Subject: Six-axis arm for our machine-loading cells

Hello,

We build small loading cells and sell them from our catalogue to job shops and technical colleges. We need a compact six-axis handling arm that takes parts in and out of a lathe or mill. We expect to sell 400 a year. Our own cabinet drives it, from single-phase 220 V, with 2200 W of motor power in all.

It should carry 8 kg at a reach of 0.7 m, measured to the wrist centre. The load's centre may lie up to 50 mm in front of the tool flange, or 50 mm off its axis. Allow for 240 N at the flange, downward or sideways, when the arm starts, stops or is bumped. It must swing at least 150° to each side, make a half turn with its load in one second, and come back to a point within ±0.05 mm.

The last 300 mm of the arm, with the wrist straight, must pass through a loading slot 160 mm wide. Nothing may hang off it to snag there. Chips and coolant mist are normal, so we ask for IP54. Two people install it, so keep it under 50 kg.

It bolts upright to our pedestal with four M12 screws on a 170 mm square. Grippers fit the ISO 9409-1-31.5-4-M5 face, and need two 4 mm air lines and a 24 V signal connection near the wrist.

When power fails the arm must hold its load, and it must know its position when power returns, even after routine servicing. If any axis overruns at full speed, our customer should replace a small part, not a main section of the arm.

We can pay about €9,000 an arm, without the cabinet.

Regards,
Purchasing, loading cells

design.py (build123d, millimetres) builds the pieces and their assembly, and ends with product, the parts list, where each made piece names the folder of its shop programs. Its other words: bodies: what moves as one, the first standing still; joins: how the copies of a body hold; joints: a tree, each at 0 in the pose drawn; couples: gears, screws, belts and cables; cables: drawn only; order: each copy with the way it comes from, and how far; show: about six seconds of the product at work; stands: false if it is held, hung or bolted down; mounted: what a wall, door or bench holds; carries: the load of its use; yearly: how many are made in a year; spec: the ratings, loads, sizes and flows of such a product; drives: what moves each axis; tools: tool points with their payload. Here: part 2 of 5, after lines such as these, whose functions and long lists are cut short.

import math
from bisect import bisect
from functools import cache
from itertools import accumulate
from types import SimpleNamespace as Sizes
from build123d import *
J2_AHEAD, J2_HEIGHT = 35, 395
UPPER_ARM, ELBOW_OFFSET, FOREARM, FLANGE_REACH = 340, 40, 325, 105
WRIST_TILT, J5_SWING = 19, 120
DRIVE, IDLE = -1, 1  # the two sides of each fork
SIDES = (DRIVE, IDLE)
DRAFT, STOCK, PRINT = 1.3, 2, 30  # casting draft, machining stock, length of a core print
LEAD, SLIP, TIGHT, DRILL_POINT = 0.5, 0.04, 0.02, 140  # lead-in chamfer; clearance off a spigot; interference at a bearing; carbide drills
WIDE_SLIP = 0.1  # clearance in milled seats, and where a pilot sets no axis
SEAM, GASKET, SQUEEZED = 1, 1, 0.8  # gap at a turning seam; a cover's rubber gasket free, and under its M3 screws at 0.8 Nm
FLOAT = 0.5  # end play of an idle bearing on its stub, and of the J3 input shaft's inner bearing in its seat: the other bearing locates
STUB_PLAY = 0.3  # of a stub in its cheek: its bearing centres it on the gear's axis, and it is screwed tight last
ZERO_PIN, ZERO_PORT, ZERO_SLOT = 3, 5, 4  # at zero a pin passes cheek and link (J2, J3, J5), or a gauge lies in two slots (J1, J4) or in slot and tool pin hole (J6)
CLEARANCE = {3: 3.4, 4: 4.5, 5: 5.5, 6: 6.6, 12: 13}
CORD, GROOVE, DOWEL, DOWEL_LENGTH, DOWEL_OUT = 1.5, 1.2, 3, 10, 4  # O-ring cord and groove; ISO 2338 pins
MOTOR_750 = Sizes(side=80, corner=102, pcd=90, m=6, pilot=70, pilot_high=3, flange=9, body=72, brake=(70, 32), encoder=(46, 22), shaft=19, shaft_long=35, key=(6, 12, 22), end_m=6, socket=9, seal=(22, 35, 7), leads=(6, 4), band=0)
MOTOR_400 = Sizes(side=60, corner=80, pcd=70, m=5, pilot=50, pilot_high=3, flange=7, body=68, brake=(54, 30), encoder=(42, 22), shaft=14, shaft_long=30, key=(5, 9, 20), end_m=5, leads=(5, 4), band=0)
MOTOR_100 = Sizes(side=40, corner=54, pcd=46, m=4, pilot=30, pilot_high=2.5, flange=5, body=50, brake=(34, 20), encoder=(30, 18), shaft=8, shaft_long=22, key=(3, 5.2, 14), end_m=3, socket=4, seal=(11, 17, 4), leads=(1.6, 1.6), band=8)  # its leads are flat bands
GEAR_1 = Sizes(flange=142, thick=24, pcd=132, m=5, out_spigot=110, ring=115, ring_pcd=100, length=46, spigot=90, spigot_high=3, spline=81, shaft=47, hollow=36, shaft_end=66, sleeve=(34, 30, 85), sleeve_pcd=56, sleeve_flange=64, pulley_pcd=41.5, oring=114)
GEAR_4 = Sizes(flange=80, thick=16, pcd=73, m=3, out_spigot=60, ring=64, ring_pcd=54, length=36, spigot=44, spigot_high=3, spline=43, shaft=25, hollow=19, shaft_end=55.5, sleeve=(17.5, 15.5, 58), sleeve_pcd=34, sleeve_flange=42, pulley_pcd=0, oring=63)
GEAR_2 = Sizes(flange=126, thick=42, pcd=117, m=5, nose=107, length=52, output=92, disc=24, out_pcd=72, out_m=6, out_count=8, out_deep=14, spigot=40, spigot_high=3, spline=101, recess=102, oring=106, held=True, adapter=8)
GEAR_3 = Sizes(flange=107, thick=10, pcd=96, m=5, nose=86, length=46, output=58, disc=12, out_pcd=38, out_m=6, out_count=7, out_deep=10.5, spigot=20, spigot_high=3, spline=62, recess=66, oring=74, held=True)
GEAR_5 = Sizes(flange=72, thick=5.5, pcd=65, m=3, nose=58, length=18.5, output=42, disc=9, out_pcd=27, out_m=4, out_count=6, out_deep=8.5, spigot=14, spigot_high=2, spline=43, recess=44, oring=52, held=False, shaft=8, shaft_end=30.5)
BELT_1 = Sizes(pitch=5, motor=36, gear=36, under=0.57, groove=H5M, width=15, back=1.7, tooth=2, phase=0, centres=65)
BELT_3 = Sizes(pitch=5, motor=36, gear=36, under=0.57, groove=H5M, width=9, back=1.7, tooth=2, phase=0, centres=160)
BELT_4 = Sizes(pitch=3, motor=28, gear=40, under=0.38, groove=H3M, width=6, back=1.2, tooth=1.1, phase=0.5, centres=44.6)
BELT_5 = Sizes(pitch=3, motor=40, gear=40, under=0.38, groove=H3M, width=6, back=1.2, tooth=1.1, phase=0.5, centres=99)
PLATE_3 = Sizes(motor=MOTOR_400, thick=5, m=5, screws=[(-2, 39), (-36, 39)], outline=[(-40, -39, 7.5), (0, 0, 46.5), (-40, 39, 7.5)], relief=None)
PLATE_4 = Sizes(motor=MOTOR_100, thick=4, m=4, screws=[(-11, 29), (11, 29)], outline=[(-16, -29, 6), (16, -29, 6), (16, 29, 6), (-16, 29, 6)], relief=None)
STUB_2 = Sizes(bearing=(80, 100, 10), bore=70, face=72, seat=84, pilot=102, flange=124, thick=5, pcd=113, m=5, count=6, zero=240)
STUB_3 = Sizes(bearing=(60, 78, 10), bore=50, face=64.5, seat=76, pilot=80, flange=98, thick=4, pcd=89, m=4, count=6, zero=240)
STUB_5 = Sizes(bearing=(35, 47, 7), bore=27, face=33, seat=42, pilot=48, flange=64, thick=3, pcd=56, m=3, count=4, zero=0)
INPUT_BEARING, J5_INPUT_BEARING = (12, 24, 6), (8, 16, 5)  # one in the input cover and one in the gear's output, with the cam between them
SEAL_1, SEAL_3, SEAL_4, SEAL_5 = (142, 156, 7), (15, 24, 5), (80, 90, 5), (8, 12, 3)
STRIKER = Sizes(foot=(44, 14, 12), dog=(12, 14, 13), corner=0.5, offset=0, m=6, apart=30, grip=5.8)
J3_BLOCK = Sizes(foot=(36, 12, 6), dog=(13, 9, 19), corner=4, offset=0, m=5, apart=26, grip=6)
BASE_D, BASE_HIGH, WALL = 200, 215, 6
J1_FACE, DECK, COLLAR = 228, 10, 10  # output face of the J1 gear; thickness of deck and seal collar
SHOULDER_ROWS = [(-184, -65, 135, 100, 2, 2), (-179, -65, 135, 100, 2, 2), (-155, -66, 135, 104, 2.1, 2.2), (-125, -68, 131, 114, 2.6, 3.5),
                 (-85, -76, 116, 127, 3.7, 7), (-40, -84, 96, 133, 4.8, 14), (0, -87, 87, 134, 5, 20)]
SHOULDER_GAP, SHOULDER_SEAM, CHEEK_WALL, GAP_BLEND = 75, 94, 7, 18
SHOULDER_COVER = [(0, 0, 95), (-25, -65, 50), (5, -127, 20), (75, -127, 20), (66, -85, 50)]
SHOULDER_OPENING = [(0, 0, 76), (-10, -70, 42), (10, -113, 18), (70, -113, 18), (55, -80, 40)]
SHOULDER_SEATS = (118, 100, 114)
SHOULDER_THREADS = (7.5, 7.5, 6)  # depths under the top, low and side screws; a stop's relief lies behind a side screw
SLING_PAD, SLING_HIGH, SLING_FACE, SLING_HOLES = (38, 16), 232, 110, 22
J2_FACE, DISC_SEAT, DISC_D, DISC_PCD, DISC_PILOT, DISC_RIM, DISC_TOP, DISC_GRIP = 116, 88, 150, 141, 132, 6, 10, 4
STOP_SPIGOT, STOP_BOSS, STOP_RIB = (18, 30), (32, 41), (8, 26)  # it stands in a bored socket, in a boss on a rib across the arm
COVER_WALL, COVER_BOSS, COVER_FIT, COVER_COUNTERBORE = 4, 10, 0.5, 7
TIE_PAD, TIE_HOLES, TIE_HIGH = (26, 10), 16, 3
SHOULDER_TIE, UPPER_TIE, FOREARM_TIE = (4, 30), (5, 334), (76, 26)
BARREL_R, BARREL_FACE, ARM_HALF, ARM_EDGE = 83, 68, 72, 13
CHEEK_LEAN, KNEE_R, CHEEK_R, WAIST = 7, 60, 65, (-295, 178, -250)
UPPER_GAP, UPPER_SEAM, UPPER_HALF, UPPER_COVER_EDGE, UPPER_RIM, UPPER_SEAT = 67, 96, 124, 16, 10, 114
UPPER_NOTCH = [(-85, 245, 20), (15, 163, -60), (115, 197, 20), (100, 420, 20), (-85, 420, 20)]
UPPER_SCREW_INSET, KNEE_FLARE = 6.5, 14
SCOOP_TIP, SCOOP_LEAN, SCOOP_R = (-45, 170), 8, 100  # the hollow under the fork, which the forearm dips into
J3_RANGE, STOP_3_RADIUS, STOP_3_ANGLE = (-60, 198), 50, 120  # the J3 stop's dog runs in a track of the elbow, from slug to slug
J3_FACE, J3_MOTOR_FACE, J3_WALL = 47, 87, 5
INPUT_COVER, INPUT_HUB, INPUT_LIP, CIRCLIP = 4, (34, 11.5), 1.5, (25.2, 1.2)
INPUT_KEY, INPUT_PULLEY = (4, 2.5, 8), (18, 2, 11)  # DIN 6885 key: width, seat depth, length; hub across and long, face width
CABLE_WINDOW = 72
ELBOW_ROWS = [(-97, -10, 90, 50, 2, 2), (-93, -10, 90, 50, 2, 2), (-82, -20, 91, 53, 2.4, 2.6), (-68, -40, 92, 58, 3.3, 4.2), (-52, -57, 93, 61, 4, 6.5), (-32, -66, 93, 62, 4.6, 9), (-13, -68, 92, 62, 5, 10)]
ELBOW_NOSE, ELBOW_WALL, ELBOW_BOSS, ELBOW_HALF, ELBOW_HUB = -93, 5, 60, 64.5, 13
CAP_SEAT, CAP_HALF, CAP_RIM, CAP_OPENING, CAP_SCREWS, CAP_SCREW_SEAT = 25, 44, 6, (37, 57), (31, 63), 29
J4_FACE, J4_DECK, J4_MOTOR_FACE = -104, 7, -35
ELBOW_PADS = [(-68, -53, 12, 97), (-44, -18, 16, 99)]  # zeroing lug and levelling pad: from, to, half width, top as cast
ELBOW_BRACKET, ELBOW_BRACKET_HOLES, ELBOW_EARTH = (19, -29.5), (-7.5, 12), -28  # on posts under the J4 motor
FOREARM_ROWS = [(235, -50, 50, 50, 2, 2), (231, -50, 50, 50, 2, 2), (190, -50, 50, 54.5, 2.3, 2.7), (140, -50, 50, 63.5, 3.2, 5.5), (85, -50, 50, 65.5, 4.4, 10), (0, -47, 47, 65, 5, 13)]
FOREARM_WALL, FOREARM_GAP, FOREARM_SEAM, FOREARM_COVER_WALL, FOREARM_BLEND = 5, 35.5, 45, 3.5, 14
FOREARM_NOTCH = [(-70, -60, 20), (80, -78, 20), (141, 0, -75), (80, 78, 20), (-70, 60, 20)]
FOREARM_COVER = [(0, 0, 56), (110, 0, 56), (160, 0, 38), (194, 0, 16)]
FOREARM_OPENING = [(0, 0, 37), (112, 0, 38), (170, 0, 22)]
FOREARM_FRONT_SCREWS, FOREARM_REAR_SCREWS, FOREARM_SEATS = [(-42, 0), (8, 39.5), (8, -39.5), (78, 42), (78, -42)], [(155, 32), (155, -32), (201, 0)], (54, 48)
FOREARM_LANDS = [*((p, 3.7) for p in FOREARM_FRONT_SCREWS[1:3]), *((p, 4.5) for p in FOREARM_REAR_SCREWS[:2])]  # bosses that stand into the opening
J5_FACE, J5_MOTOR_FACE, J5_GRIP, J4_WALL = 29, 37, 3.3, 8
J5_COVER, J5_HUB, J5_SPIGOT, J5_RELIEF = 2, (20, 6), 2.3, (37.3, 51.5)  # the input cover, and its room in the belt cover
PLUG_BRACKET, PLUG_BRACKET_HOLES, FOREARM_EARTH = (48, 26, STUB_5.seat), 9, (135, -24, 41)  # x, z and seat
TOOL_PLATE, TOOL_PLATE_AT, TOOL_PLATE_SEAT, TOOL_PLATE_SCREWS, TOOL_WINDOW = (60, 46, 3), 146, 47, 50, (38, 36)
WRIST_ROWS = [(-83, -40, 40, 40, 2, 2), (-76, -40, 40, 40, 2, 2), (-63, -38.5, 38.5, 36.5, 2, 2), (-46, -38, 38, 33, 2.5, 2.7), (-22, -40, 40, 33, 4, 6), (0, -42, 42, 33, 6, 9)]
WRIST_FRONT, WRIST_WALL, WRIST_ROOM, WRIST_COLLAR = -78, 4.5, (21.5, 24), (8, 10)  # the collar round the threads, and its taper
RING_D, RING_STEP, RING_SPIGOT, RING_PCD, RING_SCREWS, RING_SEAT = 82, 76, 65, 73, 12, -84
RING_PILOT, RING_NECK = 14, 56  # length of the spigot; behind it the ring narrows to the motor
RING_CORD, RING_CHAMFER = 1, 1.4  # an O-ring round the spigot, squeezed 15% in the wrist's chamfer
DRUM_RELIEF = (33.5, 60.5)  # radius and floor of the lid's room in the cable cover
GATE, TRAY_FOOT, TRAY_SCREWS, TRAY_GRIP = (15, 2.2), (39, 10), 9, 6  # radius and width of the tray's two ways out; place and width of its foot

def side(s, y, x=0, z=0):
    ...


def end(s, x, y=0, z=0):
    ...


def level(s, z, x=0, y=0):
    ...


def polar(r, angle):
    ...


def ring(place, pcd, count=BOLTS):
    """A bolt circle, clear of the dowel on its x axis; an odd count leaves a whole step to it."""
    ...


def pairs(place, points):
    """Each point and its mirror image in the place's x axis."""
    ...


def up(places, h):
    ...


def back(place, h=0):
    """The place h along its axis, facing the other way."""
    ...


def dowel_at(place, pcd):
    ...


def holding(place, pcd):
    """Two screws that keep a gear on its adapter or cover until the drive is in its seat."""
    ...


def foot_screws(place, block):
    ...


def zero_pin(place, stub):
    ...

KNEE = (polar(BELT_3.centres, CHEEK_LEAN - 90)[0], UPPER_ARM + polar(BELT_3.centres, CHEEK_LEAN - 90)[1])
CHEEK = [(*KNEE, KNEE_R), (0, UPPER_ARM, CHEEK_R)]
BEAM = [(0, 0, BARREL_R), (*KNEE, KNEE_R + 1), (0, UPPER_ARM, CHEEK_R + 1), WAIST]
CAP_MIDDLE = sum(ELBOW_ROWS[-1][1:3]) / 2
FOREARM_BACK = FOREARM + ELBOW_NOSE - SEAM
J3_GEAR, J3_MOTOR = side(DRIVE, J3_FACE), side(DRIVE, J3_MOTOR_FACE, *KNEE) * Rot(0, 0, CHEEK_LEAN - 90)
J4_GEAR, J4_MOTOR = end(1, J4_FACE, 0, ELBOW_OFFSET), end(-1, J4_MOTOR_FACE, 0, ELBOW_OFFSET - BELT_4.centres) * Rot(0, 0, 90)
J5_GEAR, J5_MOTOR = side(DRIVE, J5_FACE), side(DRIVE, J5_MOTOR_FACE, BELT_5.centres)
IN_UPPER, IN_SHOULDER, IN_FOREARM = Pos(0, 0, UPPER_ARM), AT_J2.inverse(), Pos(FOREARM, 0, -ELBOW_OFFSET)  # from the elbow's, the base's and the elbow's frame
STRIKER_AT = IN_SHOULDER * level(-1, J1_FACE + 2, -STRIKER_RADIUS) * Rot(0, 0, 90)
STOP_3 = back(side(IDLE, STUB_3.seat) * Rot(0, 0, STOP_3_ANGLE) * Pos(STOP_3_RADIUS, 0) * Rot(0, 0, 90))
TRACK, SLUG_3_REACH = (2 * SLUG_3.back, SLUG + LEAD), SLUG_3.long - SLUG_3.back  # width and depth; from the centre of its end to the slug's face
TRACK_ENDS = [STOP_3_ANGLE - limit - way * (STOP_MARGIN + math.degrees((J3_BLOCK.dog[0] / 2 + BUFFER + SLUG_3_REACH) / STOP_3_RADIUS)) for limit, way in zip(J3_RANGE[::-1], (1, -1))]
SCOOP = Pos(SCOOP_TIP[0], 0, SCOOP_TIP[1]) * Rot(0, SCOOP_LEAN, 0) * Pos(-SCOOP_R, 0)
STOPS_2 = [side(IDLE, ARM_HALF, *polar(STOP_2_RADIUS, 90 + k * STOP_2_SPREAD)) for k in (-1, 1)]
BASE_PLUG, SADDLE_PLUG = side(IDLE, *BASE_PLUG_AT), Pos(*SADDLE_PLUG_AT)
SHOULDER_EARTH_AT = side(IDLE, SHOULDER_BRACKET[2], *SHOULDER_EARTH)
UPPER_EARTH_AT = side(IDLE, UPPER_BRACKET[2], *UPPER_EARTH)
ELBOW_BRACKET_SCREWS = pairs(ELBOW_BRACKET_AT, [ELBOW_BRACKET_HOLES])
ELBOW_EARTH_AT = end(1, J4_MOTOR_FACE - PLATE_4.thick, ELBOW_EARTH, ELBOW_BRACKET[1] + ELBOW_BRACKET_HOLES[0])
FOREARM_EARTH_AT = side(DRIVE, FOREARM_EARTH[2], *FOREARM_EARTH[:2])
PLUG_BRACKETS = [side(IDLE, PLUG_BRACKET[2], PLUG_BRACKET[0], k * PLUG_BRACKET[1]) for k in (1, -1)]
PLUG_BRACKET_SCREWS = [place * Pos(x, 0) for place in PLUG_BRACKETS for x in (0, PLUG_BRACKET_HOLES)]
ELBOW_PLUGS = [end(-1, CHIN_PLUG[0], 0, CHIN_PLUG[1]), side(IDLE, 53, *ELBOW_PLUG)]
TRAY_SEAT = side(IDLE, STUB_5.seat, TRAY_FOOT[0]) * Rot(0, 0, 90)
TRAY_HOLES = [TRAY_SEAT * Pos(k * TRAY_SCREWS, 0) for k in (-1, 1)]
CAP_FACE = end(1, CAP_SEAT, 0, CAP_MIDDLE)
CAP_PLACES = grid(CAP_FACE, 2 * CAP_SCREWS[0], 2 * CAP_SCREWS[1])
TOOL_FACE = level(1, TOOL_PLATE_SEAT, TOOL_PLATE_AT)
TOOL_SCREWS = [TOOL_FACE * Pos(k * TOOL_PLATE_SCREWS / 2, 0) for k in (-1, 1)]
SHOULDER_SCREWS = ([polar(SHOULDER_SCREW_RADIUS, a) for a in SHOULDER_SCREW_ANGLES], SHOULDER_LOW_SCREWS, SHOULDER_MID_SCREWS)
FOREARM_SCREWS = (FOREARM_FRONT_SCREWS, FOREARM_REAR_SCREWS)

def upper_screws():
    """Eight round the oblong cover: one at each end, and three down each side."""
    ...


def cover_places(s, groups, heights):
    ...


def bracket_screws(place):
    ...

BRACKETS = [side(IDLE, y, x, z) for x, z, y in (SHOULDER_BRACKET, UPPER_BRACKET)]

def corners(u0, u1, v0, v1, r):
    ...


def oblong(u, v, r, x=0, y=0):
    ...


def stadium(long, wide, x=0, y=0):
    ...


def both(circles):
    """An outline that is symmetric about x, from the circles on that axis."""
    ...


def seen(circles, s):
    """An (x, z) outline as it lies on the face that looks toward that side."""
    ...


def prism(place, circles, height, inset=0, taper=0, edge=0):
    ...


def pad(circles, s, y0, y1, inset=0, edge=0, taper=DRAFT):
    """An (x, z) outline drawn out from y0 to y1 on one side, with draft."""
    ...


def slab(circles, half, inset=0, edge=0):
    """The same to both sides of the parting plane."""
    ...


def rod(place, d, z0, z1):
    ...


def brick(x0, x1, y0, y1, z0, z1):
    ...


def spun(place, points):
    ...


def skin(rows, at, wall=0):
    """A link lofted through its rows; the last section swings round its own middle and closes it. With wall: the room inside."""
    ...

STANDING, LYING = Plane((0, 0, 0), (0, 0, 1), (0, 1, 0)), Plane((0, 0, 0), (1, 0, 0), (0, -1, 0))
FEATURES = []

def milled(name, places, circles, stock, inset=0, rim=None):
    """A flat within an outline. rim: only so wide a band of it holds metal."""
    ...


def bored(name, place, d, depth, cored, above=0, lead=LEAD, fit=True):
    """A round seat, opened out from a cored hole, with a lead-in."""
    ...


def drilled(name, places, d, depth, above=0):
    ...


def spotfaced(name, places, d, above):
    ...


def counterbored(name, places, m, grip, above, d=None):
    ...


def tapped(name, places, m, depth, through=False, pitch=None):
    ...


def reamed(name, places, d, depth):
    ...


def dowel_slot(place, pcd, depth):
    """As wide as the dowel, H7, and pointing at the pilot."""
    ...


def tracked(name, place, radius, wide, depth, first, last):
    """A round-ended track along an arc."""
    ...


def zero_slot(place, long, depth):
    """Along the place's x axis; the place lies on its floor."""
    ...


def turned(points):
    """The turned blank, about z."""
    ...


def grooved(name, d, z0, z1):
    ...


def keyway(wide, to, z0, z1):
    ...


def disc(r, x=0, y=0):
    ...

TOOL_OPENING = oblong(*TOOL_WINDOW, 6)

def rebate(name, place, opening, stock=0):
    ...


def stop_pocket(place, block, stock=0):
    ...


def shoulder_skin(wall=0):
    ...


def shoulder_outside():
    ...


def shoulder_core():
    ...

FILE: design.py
def stub_seat(stub, at, wall):
    """The idle cheek's face, bore and threads for a hollow stub, and its half of the zero pin's hole."""
    place = at * side(IDLE, stub.seat)
    milled("stub seat", [place], disc(stub.flange / 2 + 1.5), STOCK + 0.5, rim=(stub.flange - stub.pilot) / 2 + 5)
    bored("stub bore", place, stub.pilot, stub.seat - wall + 1, stub.pilot - 2 * STOCK - 1, fit=False)
    reamed("zero pin", zero_pin(place, stub), ZERO_PIN, stub.seat - wall + 0.5)
    tapped("stub", ring(place, stub.pcd, stub.count), stub.m, stub.seat - wall, through=True)


def bearing_seat(stub, wall):
    """The seat of an idle bearing in the link that the fork holds."""
    bore, outside, width = stub.bearing
    place = side(IDLE, stub.face)
    bored("bearing seat", place, outside - TIGHT, width, outside - 7)
    bored("bearing shoulder", place * Pos(0, 0, -width), outside - 4, stub.face - width - wall + 1, outside - 7, lead=0, fit=False)
    reamed("zero pin", zero_pin(place, stub), ZERO_PIN, 5)


def make_shoulder():
    rim, seat = IN_SHOULDER * level(-1, BASE_HIGH + SEAM), IN_SHOULDER * level(-1, J1_FACE)
    disc_seat = side(DRIVE, DISC_SEAT)
    with BuildPart() as part:
        add(shoulder_outside())
        add(shoulder_core(), mode=Mode.SUBTRACT)
        milled("skirt", [rim], disc(BASE_D / 2 + 3), 5, rim=14)
        milled("gear seat", [seat], disc(GEAR_1.flange / 2 + 6), STOCK + 0.5, rim=26)
        bored("gear pilot", seat, GEAR_1.out_spigot, DECK + 1, GEAR_1.out_spigot - 2 * STOCK - 1)
        tapped("gear screws", ring(seat, GEAR_1.pcd), GEAR_1.m, DECK, through=True)
        dowel_slot(seat, GEAR_1.pcd, DOWEL_OUT + 1)
        stop_pocket(STRIKER_AT, STRIKER, 3)
        zero_slot(rim * Pos(-BASE_D / 2 - 6.5, 0, -9), 10, 5.5)
        for s in SIDES:
            sling = side(s, SLING_FACE, J2_AHEAD, SLING_HIGH - J2_HEIGHT)
            milled("wall round the cover", [side(s, SHOULDER_SEAM + STOCK + 0.5)], seen(SHOULDER_COVER, s), 16 - STOCK - 0.5, rim=4)
            milled("cover seat", [side(s, SHOULDER_SEAM)], seen(SHOULDER_COVER, s), STOCK + 0.5, rim=30)
            for points, depth in zip(SHOULDER_SCREWS, SHOULDER_THREADS):
                tapped("cover", [side(s, SHOULDER_SEAM, *p) for p in points], 3, depth)
            milled("sling pad", [sling], stadium(SLING_PAD[0] + 8, SLING_PAD[1] + 6), STOCK + 0.5)
            tapped("sling pad", [sling * Pos(k * SLING_HOLES / 2, 0) for k in (-1, 1)], 6, 9)
        milled("disc seat", [disc_seat], disc(DISC_D / 2 + 1), STOCK + 0.5, rim=15)
        bored("disc pilot", disc_seat, DISC_PILOT, DISC_SEAT - SHOULDER_GAP + 1, DISC_PILOT - 2 * STOCK - 1)
        tapped("disc", ring(disc_seat, DISC_PCD), 5, DISC_SEAT - SHOULDER_GAP, through=True)
        stub_seat(STUB_2, Pos(), SHOULDER_GAP)
        spotfaced("tie bracket and earth", [*bracket_screws(BRACKETS[0]), SHOULDER_EARTH_AT], 14, STOCK + 0.5)
        tapped("earth", [SHOULDER_EARTH_AT], 4, 9)
        tapped("tie bracket", bracket_screws(BRACKETS[0]), 3, 7.5)
        tapped("blanked hole", [SADDLE_PLUG], 4, 7.5)
    return part.part


@cache
def upper_arm_outside():
    rise = lambda k: KNEE_FLARE * math.sin(math.radians(k))
    flare = [(ARM_HALF + KNEE_FLARE * (1 - math.cos(math.radians(k))), KNEE_FLARE - rise(k)) for k in (90, 70, 50, 30, 12)] + [(ARM_HALF - 0.6, KNEE_FLARE + 1)]
    with BuildPart() as part:
        add(slab(BEAM, ARM_HALF, edge=ARM_EDGE))
        add(slab(CHEEK, UPPER_SEAM + STOCK))
        for s in SIDES:
            add(Solid.make_loft([side(s, y, KNEE[0], KNEE[1] - 9 - drop) * Wire.make_circle(KNEE_R - 12) for y, drop in flare]))
            add(pad(disc(BARREL_FACE), s, ARM_HALF - 1, ARM_HALF + STOCK))
    return part.part


def scoop(grown=0):
    return rod(SCOOP, 2 * (SCOOP_R + grown), -20, 62)


@cache
def upper_arm_prints():
    hubs = [pad(disc(d / 2), s, ARM_HALF + STOCK, ARM_HALF + PRINT) for s, d in ((DRIVE, GEAR_2.flange), (IDLE, STUB_2.bearing[1]))]
    fork = slab(UPPER_NOTCH, UPPER_GAP, edge=10) & slab(corners(-88, 105, 100, UPPER_ARM + CHEEK_R + 20, 3), UPPER_SEAM)
    return [fork, *hubs, *(pad(CHEEK, s, UPPER_SEAM + STOCK, UPPER_SEAM + PRINT, UPPER_RIM - 2) for s in SIDES)]


@cache
def upper_arm_core():
    floor, seat = UPPER_GAP + CHEEK_WALL, J2_FACE - GEAR_2.length - GEAR_2.adapter
    j3_seat, (boss, deep), fork = J3_FACE + GEAR_3.length - GEAR_3.thick, STOP_BOSS, slab(UPPER_NOTCH, floor, -WALL, 10 + WALL)
    with BuildPart() as part:
        add(slab(BEAM, ARM_HALF - WALL, WALL, ARM_EDGE - 5))
        add([fork, scoop(WALL)], mode=Mode.SUBTRACT)
        add([rod(side(DRIVE, 0), 2 * BARREL_R, seat - DECK, ARM_HALF), rod(side(IDLE, 0), STUB_2.bearing[1] + 22, ARM_HALF - 13, ARM_HALF)], mode=Mode.SUBTRACT)
        add([spun(p, [(0, 0), (boss, 0), (boss - 4, -STOP_SPIGOT[1] - 3), (13, -deep), (0, -deep)]) for p in STOPS_2], mode=Mode.SUBTRACT)
        add(prism(side(DRIVE, -ARM_HALF, 0, STOPS_2[0].position.Z), stadium(2 * BARREL_R, STOP_RIB[0]), STOP_RIB[1], taper=DRAFT), mode=Mode.SUBTRACT)
        add([pad(CHEEK, s, floor, y, inset) for s in SIDES for y, inset in ((UPPER_SEAM - 4, WALL + 1), (UPPER_SEAM + STOCK, UPPER_RIM + 0.5))])
        add([rod(side(s, 0, *p), 9, UPPER_SEAM - 13, UPPER_SEAM - 3) for s in SIDES for p in upper_screws()], mode=Mode.SUBTRACT)
        add([rod(IN_UPPER * side(DRIVE, 0), 2 * CHEEK_R, floor - 1, j3_seat + STOCK), rod(IN_UPPER * side(IDLE, 0), STUB_3.flange + 2, floor - 1, STUB_3.seat + STOCK)], mode=Mode.SUBTRACT)
        add([prism(J3_MOTOR * Pos(0, 0, floor - 1 - J3_MOTOR_FACE), stadium(56, 22, -19, k * 42), J3_MOTOR_FACE - floor + 1 + STOCK) for k in (-1, 1)], mode=Mode.SUBTRACT)
        add([rod(p, 10, -8, STOCK) for p in (*bracket_screws(BRACKETS[1]), UPPER_EARTH_AT)] + [prism(back(IN_UPPER * STOP_3, 4), stadium(*J3_BLOCK.foot[:2]), 4 + STOCK, -1)], mode=Mode.SUBTRACT)
        add(prism(J3_MOTOR * Pos(0, 0, -28), oblong(MOTOR_400.side + 14, MOTOR_400.side + 6, 18), 33) - fork)
        add(rod(side(IDLE, 0, *KNEE), CABLE_WINDOW, 40, floor + 2))
        add([rod(IN_UPPER * side(s, 0), d - 2 * STOCK - 1, UPPER_GAP - 5, UPPER_SEAM) for s, d in ((DRIVE, GEAR_3.nose), (IDLE, STUB_3.pilot))])
        add([rod(side(DRIVE, 0), MOTOR_750.corner + 4, seat - DECK - 2, ARM_HALF), rod(side(DRIVE, 0), GEAR_2.flange - 4, seat + STOCK, ARM_HALF + STOCK), rod(side(IDLE, 0), STUB_2.bearing[1] - 7, 50, ARM_HALF + STOCK)])
        add(upper_arm_prints())
    return part.part


def make_upper_arm():
    recess = ARM_HALF - (J2_FACE - GEAR_2.length - GEAR_2.adapter)
    j3_seat = IN_UPPER * J3_GEAR * Pos(0, 0, GEAR_3.length - GEAR_3.thick)
    j3_wall = J3_FACE + GEAR_3.length - GEAR_3.thick - UPPER_GAP
    stop, stop_wall = back(IN_UPPER * STOP_3), STUB_3.seat - UPPER_GAP
    with BuildPart() as part:
        add(upper_arm_outside())
        add(upper_arm_core(), mode=Mode.SUBTRACT)
        add(scoop(), mode=Mode.SUBTRACT)
        for s in SIDES:
            milled("cover seat", [side(s, UPPER_SEAM)], seen(CHEEK, s), STOCK + 0.5, -2, rim=15)
            tapped("cover", cover_places(s, [upper_screws()], [UPPER_SEAM])[0], 3, 8.5)
            milled("barrel face", [side(s, ARM_HALF)], disc(BARREL_FACE + 2), STOCK + 0.5, rim=26)
        bored("drive seat", side(DRIVE, ARM_HALF), GEAR_2.flange, recess, MOTOR_750.corner + 4)
        tapped("J2 gear", ring(side(DRIVE, ARM_HALF - recess), GEAR_2.pcd), GEAR_2.m, DECK, through=True)
        reamed("J2 dowel", dowel_at(side(DRIVE, ARM_HALF - recess), GEAR_2.pcd), DOWEL, DOWEL_LENGTH - DOWEL_OUT + 0.3)
        milled("J3 gear seat", [j3_seat], disc(GEAR_3.flange / 2 + 0.5), UPPER_SEAM - UPPER_GAP - j3_wall, rim=14)
        bored("J3 gear pilot", j3_seat, GEAR_3.nose, j3_wall + 1, GEAR_3.nose - 2 * STOCK - 1)
        tapped("J3 gear", ring(j3_seat, GEAR_3.pcd), GEAR_3.m, 12.3)
        dowel_slot(j3_seat, GEAR_3.pcd, DOWEL_OUT + 1)
        milled("motor pads", [J3_MOTOR], [(x - 2 * (x < 0), y, r + 2) for x, y, r in PLATE_3.outline], STOCK + 0.5, rim=18)
        tapped("motor plate", pairs(J3_MOTOR, PLATE_3.screws), PLATE_3.m, 11)
        bearing_seat(STUB_2, ARM_HALF - 13)
        milled("gate", [side(IDLE, -24)], stadium(44, 21, 0, BARREL_R + 10), 48)  # where the runner is cut off
        stub_seat(STUB_3, IN_UPPER, UPPER_GAP)
        for place in STOPS_2:
            bored("J2 stop socket", place, STOP_SPIGOT[0], STOP_SPIGOT[1], 0)
        tapped("J2 stops", up(STOPS_2, -STOP_SPIGOT[1]), 5, STOP_BOSS[1] - STOP_SPIGOT[1], through=True)
        milled("J3 stop seat", [stop], stadium(*J3_BLOCK.foot[:2]), STOCK + 0.5, -2)
        milled("window of the J3 stop", up([stop], -stop_wall - LEAD), oblong(*J3_BLOCK.dog[:2], J3_BLOCK.corner), stop_wall + LEAD, -WIDE_SLIP / 2)
        tapped("J3 stop", foot_screws(stop, J3_BLOCK), J3_BLOCK.m, stop_wall, through=True)
        spotfaced("tie bracket and earth", [*bracket_screws(BRACKETS[1]), UPPER_EARTH_AT], 14, STOCK + 0.5)
        tapped("earth", [UPPER_EARTH_AT], 4, 8.5)
        tapped("tie bracket", bracket_screws(BRACKETS[1]), 3, 7.5)
    return part.part


@cache
def elbow_skin(wall=0):
    return skin(ELBOW_ROWS, LYING, wall)


@cache
def elbow_outside():
    with BuildPart() as part:
        add(elbow_skin())
        add(slab(corners(ELBOW_NOSE - STOCK - 1.5, 100, -100, 120, 5), 70), mode=Mode.INTERSECT)
        add([pad(disc(ELBOW_BOSS), s, 46, ELBOW_HALF + STOCK) for s in SIDES])
        add([slab(corners(x0, x1, top - 10, top, 2), half, edge=1.5) for x0, x1, half, top in ELBOW_PADS])
    return part.part


@cache
def elbow_prints():
    nose = rod(J4_GEAR, SEAL_4[1] - 2 * STOCK - 1, -PRINT, 16) & slab(corners(ELBOW_NOSE - PRINT, 0, -100, 120, 5), 70)
    hubs = [pad(disc(d / 2), s, y, ELBOW_HALF + PRINT) for s, d, y in ((DRIVE, GEAR_3.nose - 2, J3_FACE + STOCK), (IDLE, STUB_3.bearing[1] - 7, 46))]
    return [nose, *hubs, slab(corners(CAP_SEAT + STOCK, 90, -85, 110, 3), CAP_HALF - STOCK)]


@cache
def elbow_core():
    deck, wall = GEAR_4.length + J4_DECK, J3_FACE - J3_WALL
    hole = GEAR_4.spigot - 2 * STOCK - 1
    with BuildPart() as part:
        add(elbow_skin(ELBOW_WALL))
        chin = brick(J4_FACE + 22, 0, -70, 70, -100, 22) - rod(J4_GEAR, SEAL_4[1] + 6, 0, deck + STOCK)
        add(brick(J4_FACE + deck + STOCK, CAP_SEAT - CAP_RIM, -70, 70, -100, 120) + chin, mode=Mode.INTERSECT)
        add([rod(side(DRIVE, 0), GEAR_3.nose + 12, wall - STOCK, 70), rod(side(IDLE, 0), 2 * ELBOW_BOSS - 2, STUB_3.face - ELBOW_HUB, 70)], mode=Mode.SUBTRACT)
        add([prism(J4_MOTOR * Pos(0, 0, PLATE_4.thick - STOCK), stadium(33, 11, 0, k * PLATE_4.screws[0][1]), 50) for k in (-1, 1)], mode=Mode.SUBTRACT)
        add([rod(p, d, 16, -12) for p, d in zip(ELBOW_PLUGS, (19, 13))] + [rod(p, 9, 0, -11) for p in CAP_PLACES], mode=Mode.SUBTRACT)
        add([rod(p, 10, STOCK, -40) for p in (*ELBOW_BRACKET_SCREWS, ELBOW_EARTH_AT)], mode=Mode.SUBTRACT)
        add(prism(CAP_FACE * Pos(0, 0, -CAP_RIM - 1), oblong(2 * CAP_OPENING[0], 2 * CAP_OPENING[1], 8), CAP_RIM + STOCK + 2))
        add(spun(J4_GEAR, [(0, 15), (SEAL_4[1] - 2 * STOCK - 1, 15), (SEAL_4[1] - 2 * STOCK - 1, GEAR_4.length - STOCK, 3), (hole, GEAR_4.length - STOCK), (hole, deck + 4), (0, deck + 4)]))
        add(rod(side(DRIVE, 0), GEAR_3.spigot - 2 * STOCK - 1, wall - 4, J3_FACE + 4))
        x0, x1, half, top = ELBOW_PADS[1]
        add(slab(corners(x0 + 3, x1 - 3, top - 20, top - STOCK - ELBOW_WALL, 3), half - 3, edge=2))  # the levelling pad is hollow underneath
        add(elbow_prints())
    return part.part


def make_elbow():
    nose, deck = end(-1, ELBOW_NOSE, 0, ELBOW_OFFSET), back(J4_GEAR, GEAR_4.length)
    posts = pairs(back(J4_MOTOR, PLATE_4.thick), PLATE_4.screws)
    with BuildPart() as part:
        add(elbow_outside())
        add(elbow_core(), mode=Mode.SUBTRACT)
        milled("nose", [nose], disc(58), 5, rim=17)
        bored("seal seat", nose, SEAL_4[1], SEAL_4[2], SEAL_4[1] - 2 * STOCK - 1)
        milled("J4 gear seat", [deck], disc(GEAR_4.ring / 2 + 2), STOCK + 0.5, rim=16)
        bored("J4 gear pilot", deck, GEAR_4.spigot, J4_DECK + STOCK + 1, GEAR_4.spigot - 2 * STOCK - 1)
        drilled("J4 gear screws", ring(deck, GEAR_4.ring_pcd), CLEARANCE[GEAR_4.m], J4_DECK + STOCK + LEAD)
        for s in SIDES:
            milled("hub face", [side(s, ELBOW_HALF)], disc(ELBOW_BOSS + 2), STOCK + 0.5, rim=28)
        bored("J3 gear seat", side(DRIVE, ELBOW_HALF), GEAR_3.nose + 2, ELBOW_HALF - J3_FACE, GEAR_3.spigot - 2 * STOCK - 1, fit=False)
        bored("J3 gear pilot", J3_GEAR, GEAR_3.spigot, J3_WALL + STOCK + 1, GEAR_3.spigot - 2 * STOCK - 1)
        drilled("J3 gear screws", ring(J3_GEAR, GEAR_3.out_pcd, GEAR_3.out_count), CLEARANCE[GEAR_3.out_m], J3_WALL + STOCK + LEAD)
        dowel_slot(J3_GEAR, GEAR_3.out_pcd, DOWEL_OUT + 1)
        bearing_seat(STUB_3, STUB_3.face - ELBOW_HUB)
        tracked("track of the J3 stop", side(IDLE, ELBOW_HALF), STOP_3_RADIUS, *TRACK, *TRACK_ENDS)
        milled("J3 screw seat", [back(J3_GEAR, -J3_WALL)], corners(-25, CAP_SEAT - CAP_RIM, -25, 25, 10), STOCK + 0.5)
        milled("walls beside the cap", up([CAP_FACE], STOCK + 0.5), oblong(2 * CAP_HALF, 170, 12), 42, rim=4)
        milled("cap seat", [CAP_FACE], oblong(2 * CAP_HALF, 170, 12), STOCK + 0.5, rim=30)
        tapped("cap", CAP_PLACES, 3, 7)
        milled("J4 screw seat", [J4_GEAR * Pos(0, 0, GEAR_4.length + J4_DECK)], oblong(GEAR_4.ring - 2, 2 * (CAP_MIDDLE + CAP_OPENING[1] - ELBOW_OFFSET), 20), STOCK + 0.5, rim=14)
        milled("motor posts", [back(J4_MOTOR, PLATE_4.thick)], oblong(44, 2 * CAP_OPENING[0] - 1, 10.5), STOCK + 0.5, rim=14)
        tapped("motor plate", posts, 4, 10)
        milled("bracket and earth posts", [ELBOW_EARTH_AT * Pos(-ELBOW_EARTH, 1.5)], stadium(2 * CAP_OPENING[0] - 0.5, 18), STOCK + 0.5)
        tapped("tie bracket", ELBOW_BRACKET_SCREWS, 3, 7.5)
        tapped("earth", [ELBOW_EARTH_AT], 4, 9)
        (lug_from, lug_to, _, lug_top), (pad_from, pad_to, pad_half, pad_top) = ELBOW_PADS
        zero_slot(level(1, lug_top - 3, (lug_from + lug_to) / 2), lug_to - lug_from + 6, 3.5)
        milled("levelling pad", [level(1, pad_top - STOCK)], corners(pad_from - 3, pad_to + 3, -pad_half - 3, pad_half + 3, 6), STOCK + 0.5)
        spotfaced("blanked holes", ELBOW_PLUGS[:1], 13, 14)
        spotfaced("blanked holes", ELBOW_PLUGS[1:], 9, 6)
        tapped("blanked holes", ELBOW_PLUGS, 4, 7.5)
    return part.part


@cache
def forearm_skin(wall=0):
    return skin(FOREARM_ROWS, LYING, wall)

@cache
def forearm_outside():
    with BuildPart() as part:
        add(forearm_skin())
        add(slab(corners(-100, FOREARM_BACK + STOCK + 1.5, -70, 70, 5), 70), mode=Mode.INTERSECT)
        add([pad(both(FOREARM_COVER), s, FOREARM_SEAM + STOCK, 70, STOCK, taper=-DRAFT) for s in SIDES], mode=Mode.SUBTRACT)
    return part.part


@cache
def forearm_prints():
    tail = rod(IN_FOREARM * J4_GEAR, GEAR_4.flange - 2 * STOCK, STOCK, 2 * PRINT) & slab(corners(0, FOREARM_BACK + PRINT, -70, 70, 5), 70)
    necks = [spun(Rot(0, s * J5_SWING, 0) * end(-1, 0), [(0, 43), (2 * FOREARM_GAP - 2, 43), (RING_D - 1, 65), (2 * FOREARM_GAP - 2, 74), (0, 74)]) for s in SIDES]  # room for the wrist's neck
    return [slab(FOREARM_NOTCH, FOREARM_GAP, edge=FOREARM_BLEND).fuse(*necks), tail, *(pad(both(FOREARM_OPENING), s, FOREARM_SEAM - 1, FOREARM_SEAM + PRINT) - forearm_bosses(s) for s in SIDES)]


def forearm_bosses(s):
    return [rod(side(s, 0, *p), 2 * r, FOREARM_SEAM - 12, 90) for p, r in FOREARM_LANDS]


@cache
def forearm_core():
    floor, gear = STUB_5.seat + STOCK, IN_FOREARM * J4_GEAR
    with BuildPart() as part:
        add(forearm_skin(FOREARM_WALL))
        add(brick(40, FOREARM + J4_FACE - J4_WALL, -FOREARM_GAP + 1, FOREARM_GAP - 1, -70, 70), mode=Mode.INTERSECT)
        add(slab(FOREARM_NOTCH, floor, -FOREARM_WALL, FOREARM_BLEND + FOREARM_WALL), mode=Mode.SUBTRACT)
        add([pad(both(FOREARM_OPENING), s, FOREARM_GAP - 2, FOREARM_SEAM + 0.5, -0.4) for s in SIDES])
        add([brick(-60, BELT_5.centres - 26, s * 20, s * floor, -60, 60) for s in SIDES], mode=Mode.SUBTRACT)
        add(brick(60, BELT_5.centres + 28, -J5_MOTOR_FACE + 8, -J5_MOTOR_FACE - STOCK, -60, 60), mode=Mode.SUBTRACT)
        add([b for s in SIDES for b in forearm_bosses(s)] + [prism(back(TOOL_FACE, 5), oblong(TOOL_PLATE[0] + 4, TOOL_PLATE[1] + 2, 8), 13.5)], mode=Mode.SUBTRACT)
        add(prism(FOREARM_EARTH_AT * Pos(0, 0, -12), [(0, -18, 6), (0, 0, 6)], 12 + STOCK), mode=Mode.SUBTRACT)
        add(prism(J5_MOTOR * Pos(0, 0, -12), oblong(MOTOR_100.side + 8, MOTOR_100.side + 4, 6), 18))
        add([rod(side(s, 0), d - 2 * STOCK - 1, FOREARM_GAP - 5, FOREARM_SEAM) for s, d in ((DRIVE, GEAR_5.nose), (IDLE, STUB_5.pilot))])
        add(rod(gear, GEAR_4.out_spigot - 2 * STOCK - 1, -10, STOCK + 1))
        add(forearm_prints())
    return part.part


def make_forearm():
    tail, gear = end(1, FOREARM_BACK), IN_FOREARM * J4_GEAR
    j5_seat = J5_GEAR * Pos(0, 0, GEAR_5.length - GEAR_5.thick)
    j5_wall = J5_FACE + GEAR_5.length - GEAR_5.thick - FOREARM_GAP
    with BuildPart() as part:
        add(forearm_outside())
        add(forearm_core(), mode=Mode.SUBTRACT)
        milled("rear face", [tail], disc(54), STOCK + 2, rim=18)
        bored("J4 gear seat", tail, GEAR_4.flange + 1, ELBOW_NOSE - SEAM - J4_FACE, GEAR_4.out_spigot - 2 * STOCK - 1, fit=False)
        bored("J4 gear pilot", gear, GEAR_4.out_spigot, J4_WALL + 1, GEAR_4.out_spigot - 2 * STOCK - 1)
        tapped("J4 gear", ring(gear, GEAR_4.pcd), GEAR_4.m, J4_WALL, through=True)
        dowel_slot(gear, GEAR_4.pcd, DOWEL_OUT + 1)
        for s in SIDES:
            milled("cover seat", [side(s, FOREARM_SEAM)], seen(both(FOREARM_COVER), s), 12, rim=24)
            tapped("cover", cover_places(s, [sum(FOREARM_SCREWS, [])], [FOREARM_SEAM])[0], 3, 6)
        milled("J5 gear seat", [j5_seat], disc(GEAR_5.flange / 2 + 0.5), STOCK + 0.5, rim=11)
        bored("J5 gear pilot", j5_seat, GEAR_5.nose, j5_wall + 1, GEAR_5.nose - 2 * STOCK - 1)
        tapped("J5 gear", ring(j5_seat, GEAR_5.pcd), GEAR_5.m, j5_wall, through=True)
        milled("motor seat", [J5_MOTOR], oblong(52, 72, 6, 1), STOCK + 0.5, rim=15)
        tapped("motor plate", pairs(J5_MOTOR, PLATE_4.screws), 4, 8, through=True)
        stub_seat(STUB_5, Pos(), FOREARM_GAP)
        milled("plug brackets", PLUG_BRACKETS, stadium(40, 14, 13), STOCK + 0.5)
        tapped("plug brackets", PLUG_BRACKET_SCREWS, 3, PLUG_BRACKET[2] - FOREARM_GAP, through=True)
        milled("lead tray", [TRAY_SEAT], stadium(2 * TRAY_SCREWS + TRAY_FOOT[1], TRAY_FOOT[1]), STOCK + 0.5, -1)
        tapped("lead tray", TRAY_HOLES, 3, STUB_5.seat - FOREARM_GAP, through=True)
        spotfaced("earth", [FOREARM_EARTH_AT], 15, STOCK + 0.5)
        tapped("earth", [FOREARM_EARTH_AT], 4, 8.5)
        zero_slot(level(1, FOREARM_ROWS[0][2] - 2, FOREARM_BACK - 4), 16, 2.5)
        milled("tool plate seat", [TOOL_FACE], oblong(TOOL_PLATE[0] + 1, TOOL_PLATE[1] + 1, 8.5), 4)
        milled("tool window", [TOOL_FACE * Pos(0, 0, -9)], TOOL_OPENING, 9)
        rebate("tool", TOOL_FACE, TOOL_OPENING, 4)
        tapped("tool plate", TOOL_SCREWS, 3, 5.8)
    return part.part


@cache
def wrist_outside():
    collar, taper = WRIST_COLLAR
    with BuildPart() as part:
        add(skin(WRIST_ROWS, LYING))
        add(spun(end(-1, WRIST_FRONT), [(0, 6), (RING_D, 6), (RING_D, -collar), (RING_D - 1.3 * taper, -collar - taper), (0, -collar - taper)]))
        add(slab(corners(WRIST_FRONT - STOCK - 1.2, 60, -60, 60, 5), 50), mode=Mode.INTERSECT)
        add([pad(disc(GEAR_5.nose / 2 + 5), s, 20, STUB_5.face + STOCK) for s in SIDES])
    return part.part


@cache
def wrist_prints():
    nose = rod(end(-1, WRIST_FRONT), RING_SPIGOT - 2 * STOCK - 1, -5, 2 * PRINT) & slab(corners(WRIST_FRONT - PRINT, 0, -60, 60, 5), 50)
    return [nose, pad(disc(STUB_5.bearing[1] / 2 - 3.5), IDLE, WRIST_ROOM[1] - 2, STUB_5.face + PRINT)]


@cache
def wrist_core():
    with BuildPart() as part:
        add(skin(WRIST_ROWS, LYING, WRIST_WALL))
        add(brick(-58, 60, -WRIST_ROOM[0], WRIST_ROOM[1], -60, 60), mode=Mode.INTERSECT)
        add(spun(end(-1, WRIST_FRONT), [(0, 0), (RING_SPIGOT - 2 * STOCK - 1.5, 0), (RING_SPIGOT - 2 * STOCK - 1.5, -26), (42, -41), (0, -41)]))
        add(wrist_prints())
    return part.part


def make_wrist():
    front = end(-1, WRIST_FRONT)
    with BuildPart() as part:
        add(wrist_outside())
        add(wrist_core(), mode=Mode.SUBTRACT)
        milled("front face", [front], disc(RING_D / 2 + 3), STOCK + 1.5, rim=14)
        bored("adapter pilot", front, RING_SPIGOT, RING_PILOT + 3.5, RING_SPIGOT - 2 * STOCK - 1.5, lead=RING_CHAMFER)
        tapped("adapter", ring(front, RING_PCD, RING_SCREWS), 3, 7)
        for s in SIDES:
            milled("hub face", [side(s, STUB_5.face)], disc(GEAR_5.nose / 2 + 6), STOCK + 0.5, rim=None if s == DRIVE else 16)
        bored("J5 gear seat", side(DRIVE, STUB_5.face), GEAR_5.nose + 2, STUB_5.face - J5_FACE, 0, fit=False)
        bored("J5 gear pilot", J5_GEAR, GEAR_5.spigot, J5_FACE - WRIST_ROOM[0] + 1, 0)
        dowel_slot(J5_GEAR, GEAR_5.out_pcd, DOWEL_OUT + 1)
        bearing_seat(STUB_5, WRIST_ROOM[1])
        counterbored("J5 gear screws", ring(back(J5_GEAR, -J5_GRIP), GEAR_5.out_pcd, GEAR_5.out_count), GEAR_5.out_m, J5_GRIP, 5)
    return part.part


# ---------------------------------------------------------------- Covers: dishes cut from the links' skins, parted at their rims
COVERS = {
    "shoulder": Sizes(seam=SHOULDER_SEAM, trim=SHOULDER_COVER, wall=COVER_WALL, screws=SHOULDER_SCREWS, seats=SHOULDER_SEATS, lengths=(30, 12, 25), tie=SHOULDER_TIE, face=SHOULDER_ROWS[-1][3], opening=SHOULDER_OPENING, boss=COVER_BOSS),
    "upper": Sizes(seam=UPPER_SEAM, trim=None, wall=COVER_WALL, screws=(upper_screws(),), seats=(UPPER_SEAT,), lengths=(25,), tie=UPPER_TIE, face=UPPER_HALF, opening=[(x, z, r - UPPER_RIM - 1) for x, z, r in CHEEK], boss=COVER_BOSS - 1),
    "forearm": Sizes(seam=FOREARM_SEAM, trim=both(FOREARM_COVER), wall=FOREARM_COVER_WALL, screws=FOREARM_SCREWS, seats=FOREARM_SEATS, lengths=(14, 8), tie=FOREARM_TIE, face=FOREARM_ROWS[-1][3] - 0.5, opening=both(FOREARM_OPENING), boss=COVER_BOSS - 2),
}


def link_skin(link, s, wall=0):
    if link == "upper":
        return pad(CHEEK, s, 0, UPPER_HALF - wall, wall, UPPER_COVER_EDGE - wall)
    return (shoulder_skin if link == "shoulder" else forearm_skin)(wall)


def beyond(c, s, y, inset):
    """What lies outside y within a cover's outline."""
    return pad(c.trim, s, y, c.face + 10, inset) if c.trim else brick(-200, 200, s * y, s * (c.face + 10), 0, 500)


@cache
def cover_outside(link, s):
    c = COVERS[link]
    with BuildPart() as part:
        add(link_skin(link, s))
        add(beyond(c, s, c.seam + SQUEEZED - STOCK, COVER_FIT), mode=Mode.INTERSECT)
        if s == DRIVE:
            add(pad(stadium(*TIE_PAD, *c.tie), s, c.face - c.wall - 1, c.face + TIE_HIGH, taper=5, edge=1))
    return part.part


@cache
def cover_core(link, s):
    c = COVERS[link]
    with BuildPart() as part:
        add(link_skin(link, s, c.wall))
        add(beyond(c, s, c.seam + SQUEEZED - STOCK, COVER_FIT + c.wall + 1), mode=Mode.INTERSECT)
        add([rod(side(s, 0, *p), c.boss, c.seam - 10, c.face) for points in c.screws for p in points], mode=Mode.SUBTRACT)
        if c.boss < COVER_BOSS:  # slim at the rim, where the drive passes; full round the screw's head
            add([rod(side(s, 0, *p), COVER_BOSS, max(y - 2, c.seam + 1), c.face) for points, y in zip(c.screws, c.seats) for p in points], mode=Mode.SUBTRACT)
        if s == DRIVE:
            add(pad(stadium(*TIE_PAD, *c.tie), s, c.face - c.wall - 2, c.face), mode=Mode.SUBTRACT)
    return part.part


def cover(link, s):
    c = COVERS[link]
    rim = c.seam + SQUEEZED
    with BuildPart() as part:
        add(cover_outside(link, s))
        add(cover_core(link, s), mode=Mode.SUBTRACT)
        milled("rim", [back(side(s, rim))], seen(c.trim or CHEEK, -s), STOCK + 0.5, -3, rim=32 if c.trim else 18)
        for places, y in zip(cover_places(s, c.screws, c.seats), c.seats):
            counterbored("cover screws", places, 3, y - rim, c.face - y, COVER_COUNTERBORE)
        if (link, s) == ("forearm", DRIVE):
            milled("room for the J5 gear", [back(side(s, J5_RELIEF[1]))], disc(J5_RELIEF[0]), J5_RELIEF[1] - rim + STOCK + 0.5, rim=6)
        if (link, s) == ("forearm", IDLE):
            milled("room for the lead drum", [back(side(s, DRUM_RELIEF[1]))], disc(DRUM_RELIEF[0]), STOCK + 0.5, rim=8)
        if s == DRIVE:
            tapped("cable tie mount", [side(s, c.face + TIE_HIGH, c.tie[0] + k * TIE_HOLES / 2, c.tie[1]) for k in (-1, 1)], 3, 5)
    return part.part


def make_shoulder_drive_cover():
    return cover("shoulder", DRIVE)


def make_shoulder_cable_cover():
    return cover("shoulder", IDLE)


def make_upper_belt_cover():
    return cover("upper", DRIVE)


def make_upper_cable_cover():
    return cover("upper", IDLE)


def make_forearm_belt_cover():
    return cover("forearm", DRIVE)


def make_forearm_cable_cover():
    return cover("forearm", IDLE)


def cap_room(x, inset):
    return prism(end(1, x, 0, CAP_MIDDLE), oblong(2 * CAP_HALF, 200, 12), 60, inset, DRAFT)


@cache
def elbow_cap_outside():
    with BuildPart() as part:
        add(elbow_skin())
        add(cap_room(CAP_SEAT + SQUEEZED - STOCK, COVER_FIT), mode=Mode.INTERSECT)
    return part.part


@cache
def elbow_cap_core():
    with BuildPart() as part:
        add(elbow_skin(COVER_WALL))
        add(cap_room(CAP_SEAT + SQUEEZED - STOCK, COVER_FIT + COVER_WALL), mode=Mode.INTERSECT)
        add([rod(p, COVER_BOSS, -5, 40) for p in CAP_PLACES], mode=Mode.SUBTRACT)
    return part.part


def make_elbow_cap():
    with BuildPart() as part:
        add(elbow_cap_outside())
        add(elbow_cap_core(), mode=Mode.SUBTRACT)
        milled("rim", [back(CAP_FACE, SQUEEZED)], oblong(2 * CAP_HALF + 4, 156, 12), STOCK + 0.5, rim=22)
        counterbored("cap screws", up(CAP_PLACES, CAP_SCREW_SEAT - CAP_SEAT), 3, CAP_SCREW_SEAT - CAP_SEAT - SQUEEZED, 20)
    return part.part


# ================================================================ Turned pieces, about z
TOP, BOTTOM = Pos(), back(Pos())
HOLDING_GRIP = 4.5


def pilot_recess(m):
    """Depth of the recess for a motor's pilot, on whose floor an O-ring is squeezed."""
    return m.pilot_high + GROOVE


def make_j2_adapter():
    g, m, thick = GEAR_2, MOTOR_750, GEAR_2.adapter
    with BuildPart() as part:
        turned([(m.shaft + 9, -2.5), (g.recess - SLIP, -2.5, LEAD), (g.recess - SLIP, 0), (g.flange - WIDE_SLIP, 0, LEAD), (g.flange - WIDE_SLIP, thick, LEAD), (m.pilot, thick, LEAD),
                (m.pilot, thick - pilot_recess(m)), (m.shaft + 9, thick - pilot_recess(m))])
        drilled("gear screws", ring(Pos(0, 0, thick), g.pcd), CLEARANCE[g.m], thick + LEAD)
        tapped("motor", ring(Pos(0, 0, thick), m.pcd, 4), m.m, thick + 2.5, through=True)
        counterbored("holding screws", holding(Pos(0, 0, HOLDING_GRIP), g.pcd), 3, HOLDING_GRIP, thick - HOLDING_GRIP)
        dowel_slot(Pos(0, 0, thick), g.pcd, DOWEL_OUT + 1)
    return part.part


def make_j2_drive_disc():
    """A cup over the gear, sloped under the cover; its wall is scalloped for the screws in its rim."""
    g, seat = GEAR_2, J2_FACE - DISC_SEAT
    inside, outside = g.flange + 1.5, g.flange + 11
    with BuildPart() as part:
        turned([(g.spigot, -DISC_TOP, LEAD), (g.output, -DISC_TOP), (outside, -3), (outside, seat - DISC_RIM), (DISC_D, seat - DISC_RIM, LEAD), (DISC_D, seat, LEAD), (DISC_PILOT - WIDE_SLIP, seat),
                (DISC_PILOT - WIDE_SLIP, seat + 4, LEAD), (inside, seat + 4, LEAD), (inside, 0, 3), (g.spigot, 0, LEAD)])
        dowel_slot(TOP, g.out_pcd, DOWEL_OUT + 1)
        counterbored("rim screws", ring(back(TOP, seat - DISC_RIM), DISC_PCD), 5, DISC_RIM, seat - DISC_RIM + 5, 9)
        counterbored("gear screws", ring(back(TOP, -DISC_GRIP), g.out_pcd, g.out_count), g.out_m, DISC_GRIP, DISC_TOP - DISC_GRIP)
    return part.part


def stub(s):
    """z = 0 is the link's side face, where the bearing ends."""
    bore, _, width = s.bearing
    seat, spigot = s.seat - s.face, s.pilot - STUB_PLAY
    with BuildPart() as part:
        turned([(s.bore, -width, 1.5), (bore - SLIP / 2, -width, LEAD), (bore - SLIP / 2, FLOAT), (bore + 4, FLOAT), (bore + 4, seat - 4), (spigot, seat - 4, LEAD), (spigot, seat), (s.flange, seat, LEAD), (s.flange, seat + s.thick, LEAD), (s.bore, seat + s.thick, 2)])
        drilled("screws", ring(Pos(0, 0, seat + s.thick), s.pcd, s.count), CLEARANCE[s.m], s.thick + LEAD)
        tapped("port for the zero pin", zero_pin(Pos(0, 0, seat + s.thick), s), ZERO_PORT, s.thick, through=True)
        if s is STUB_3:
            milled("flat beside the stop", [Pos(0, 0, seat - LEAD) * Rot(0, 0, STOP_3_ANGLE)], oblong(J3_BLOCK.foot[1] + 0.6, 60, 6, STOP_3_RADIUS), s.thick + LEAD)
    return part.part


def make_j2_stub():
    return stub(STUB_2)


def make_j3_stub():
    return stub(STUB_3)


def make_j5_stub():
    return stub(STUB_5)


SLEEVE_FLANGE, SLEEVE_SPIGOT = 3, 2.5


def sleeve_pilot(g):
    return g.shaft + 1


def sleeve(g):
    """It guards the harness from the fast input shaft, and is centred in the gear's output."""
    (outside, inside, far), spigot = g.sleeve, sleeve_pilot(g) - SLIP
    with BuildPart() as part:
        turned([(inside, -SLEEVE_FLANGE, 1.5), (g.sleeve_flange, -SLEEVE_FLANGE, LEAD), (g.sleeve_flange, 0), (spigot, 0), (spigot, SLEEVE_SPIGOT, LEAD), (outside, SLEEVE_SPIGOT),
                (outside, far + g.spigot_high, 0.2), (inside, far + g.spigot_high, LEAD)])
        drilled("screws", ring(back(TOP, -SLEEVE_FLANGE), g.sleeve_pcd, 4), CLEARANCE[3], SLEEVE_FLANGE + LEAD)
    return part.part


def make_j1_sleeve():
    return sleeve(GEAR_1)


def make_j4_sleeve():
    return sleeve(GEAR_4)


BEARINGS_END = INPUT_HUB[1] - INPUT_LIP  # from the J3 gear's back face
BEARINGS_START = BEARINGS_END - INPUT_BEARING[2]
SHAFT_HEAD, SHAFT_END, SHAFT_COLLAR = 31, 65, 15  # along the J3 gear; across
INPUT_KEYS = (SHAFT_HEAD + 6, SHAFT_END - 4.5)


def make_j3_input_cover():
    g, seat, (hub, high) = GEAR_3, INPUT_BEARING[1], INPUT_HUB
    groove = BEARINGS_START - CIRCLIP[1] - 0.1
    with BuildPart() as part:
        turned([(seat, -2.5, LEAD), (g.recess - SLIP, -2.5, LEAD), (g.recess - SLIP, 0), (g.flange - 1, 0, LEAD), (g.flange - 1, INPUT_COVER, LEAD), (hub, INPUT_COVER), (hub, high, LEAD), (seat - 3, high), (seat - 3, BEARINGS_END), (seat, BEARINGS_END)])
        grooved("circlip groove", CIRCLIP[0], groove, BEARINGS_START)  # DIN 472
        drilled("gear screws", ring(Pos(0, 0, INPUT_COVER), g.pcd), CLEARANCE[g.m], INPUT_COVER + LEAD)
        drilled("holding screws", holding(Pos(0, 0, INPUT_COVER), g.pcd), CLEARANCE[3], INPUT_COVER + LEAD)
    return part.part


J5_BEARING_END = J5_HUB[1] - SEAL_5[2] - 0.3  # from the J5 gear's back face


def make_j5_input_cover():
    """It takes the outer bearing from inside, and the shaft seal from outside."""
    g, seat, (hub, high) = GEAR_5, J5_INPUT_BEARING[1], J5_HUB
    with BuildPart() as part:
        turned([(seat, -J5_SPIGOT, 0.3), (g.recess - SLIP, -J5_SPIGOT, 0.3), (g.recess - SLIP, 0), (g.flange - SLIP, 0, 0.3), (g.flange - SLIP, J5_COVER, 0.3), (hub, J5_COVER), (hub, high, 0.3),
                (SEAL_5[1], high, 0.3), (SEAL_5[1], J5_BEARING_END), (seat, J5_BEARING_END)])
        drilled("gear screws", ring(Pos(0, 0, J5_COVER), g.pcd), CLEARANCE[g.m], J5_COVER + LEAD)
    return part.part


def key_seats():
    return [Pos(INPUT_BEARING[0] / 2 - INPUT_KEY[1], 0, z) * Rot(0, 90, 0) for z in INPUT_KEYS]


def make_j3_input_shaft():
    d, tail = INPUT_BEARING[0] + TIGHT / 2, GEAR_3.disc - INPUT_BEARING[2]
    with BuildPart() as part:
        turned([(0, tail), (d, tail, LEAD), (d, GEAR_3.disc), (SHAFT_COLLAR, GEAR_3.disc, 0.3), (SHAFT_COLLAR, SHAFT_HEAD), (d, SHAFT_HEAD), (d, SHAFT_END, LEAD), (0, SHAFT_END)])
        tapped("end screw", [Pos(0, 0, SHAFT_END)], 5, 11)
        milled("keyseats", key_seats(), stadium(INPUT_KEY[2], INPUT_KEY[0]), INPUT_KEY[1] + 0.1)
    return part.part


def pitch_radius(belt, teeth):
    return belt.pitch * teeth / math.tau


def tip(belt, teeth):
    return 2 * (pitch_radius(belt, teeth) - belt.under)


def groove_centres(belt, teeth):
    """Of a groove that opens along +x: the centres of its round bottom and of the radius at one tooth's tip, and the way from the groove into that flank."""
    g, r = belt.groove, tip(belt, teeth) / 2
    bottom, out, flank = Vector(r - g.deep + g.bottom, 0), Vector(*polar(1, g.flare)), Vector(*polar(1, g.flare + 90))
    start = bottom + flank * (g.bottom + g.edge)
    return bottom, start + out * (math.sqrt((r - g.edge + 0.02) ** 2 - start.dot(flank) ** 2) - start.dot(out)), flank


def tooth_gaps(belt, teeth, z0, z1):
    """HTD grooves: a round bottom, flared flanks and rounded tips."""
    g, (bottom, edge, flank) = belt.groove, groove_centres(belt, teeth)
    low, high, top = bottom + flank * g.bottom, edge - flank * g.edge, edge + edge.normalized() * g.edge
    clear = Vector(top.X + 1, top.Y)
    half = [Edge.make_line(low, high), Edge.make_tangent_arc(high, high - low, top), Edge.make_line(top, clear)]
    ends = [Edge.make_three_point_arc(low, bottom - Vector(g.bottom, 0), (low.X, -low.Y)), Edge.make_line(clear, (clear.X, -clear.Y))]
    gap = Solid.extrude(Face(Wire([*half, *ends, *(e.mirror(Plane.XZ) for e in half)])), (0, 0, z1 - z0))
    return [Rot(0, 0, (k + belt.phase) * 360 / teeth) * Pos(0, 0, z0) * gap for k in range(teeth)]


def toothed(belt, wide):
    add(tooth_gaps(belt, belt.gear, 0, wide), mode=Mode.SUBTRACT)
    FEATURES.append(Sizes(name="teeth", kind="teeth", places=[Pos(0, 0, wide)], belt=belt, depth=wide))


J1_PULLEY, J1_PULLEY_PILOT, J4_PULLEY, J4_HUB, J5_PULLEY = 17, 3, 8, (34, 7.5), 9
J4_SET_SCREWS = [Rot(0, 0, a) * Pos(J4_HUB[0] / 2, 0, -J4_HUB[1] / 2) * Rot(0, 90, 0) for a in (0, 90)]
J5_PULLEY_RECESS = (J5_HUB[0] + 2, 3.5)  # over the input cover's hub
J5_SET_SCREWS = [Rot(0, 0, a) * Pos(tip(BELT_5, BELT_5.gear) / 2, 0, (J5_PULLEY + J5_PULLEY_RECESS[1]) / 2) * Rot(0, 90, 0) for a in (0, 90)]
FLAT = 0.5  # depth of the flats that set screws bear on


def make_j1_gear_pulley():
    g, d = GEAR_1, tip(BELT_1, BELT_1.gear)
    with BuildPart() as part:
        turned([(g.shaft, 0, LEAD), (d, 0), (d, J1_PULLEY), (g.hollow, J1_PULLEY), (g.hollow, J1_PULLEY_PILOT), (g.shaft, J1_PULLEY_PILOT)])
        drilled("screws", ring(Pos(0, 0, J1_PULLEY), g.pulley_pcd, 4), CLEARANCE[3], J1_PULLEY - J1_PULLEY_PILOT + LEAD)
        toothed(BELT_1, J1_PULLEY)
    return part.part


J3_PULLEY_WEB = SHAFT_END + LEAD - GEAR_3.length - BEARINGS_END - INPUT_PULLEY[1]


def make_j3_gear_pulley():
    (hub, long, wide), d, bore = INPUT_PULLEY, tip(BELT_3, BELT_3.gear), INPUT_BEARING[0] + SLIP
    with BuildPart() as part:
        turned([(bore, -long, 0.3), (hub, -long, LEAD), (hub, 0), (d, 0), (d, wide), (40, wide, LEAD), (40, J3_PULLEY_WEB), (bore, J3_PULLEY_WEB)])
        keyway(INPUT_KEY[0], bore / 2 + 1.8, -long, J3_PULLEY_WEB)
        toothed(BELT_3, wide)
    return part.part


def make_j4_gear_pulley():
    d, (hub, long) = tip(BELT_4, BELT_4.gear), J4_HUB
    with BuildPart() as part:
        turned([(GEAR_4.shaft, -long, LEAD), (hub, -long, 0.3), (hub, 0), (d, 0), (d, J4_PULLEY), (GEAR_4.shaft, J4_PULLEY, 0.3)])
        tapped("set screws", J4_SET_SCREWS, 3, (hub - GEAR_4.shaft) / 2, through=True)
        toothed(BELT_4, J4_PULLEY)
    return part.part
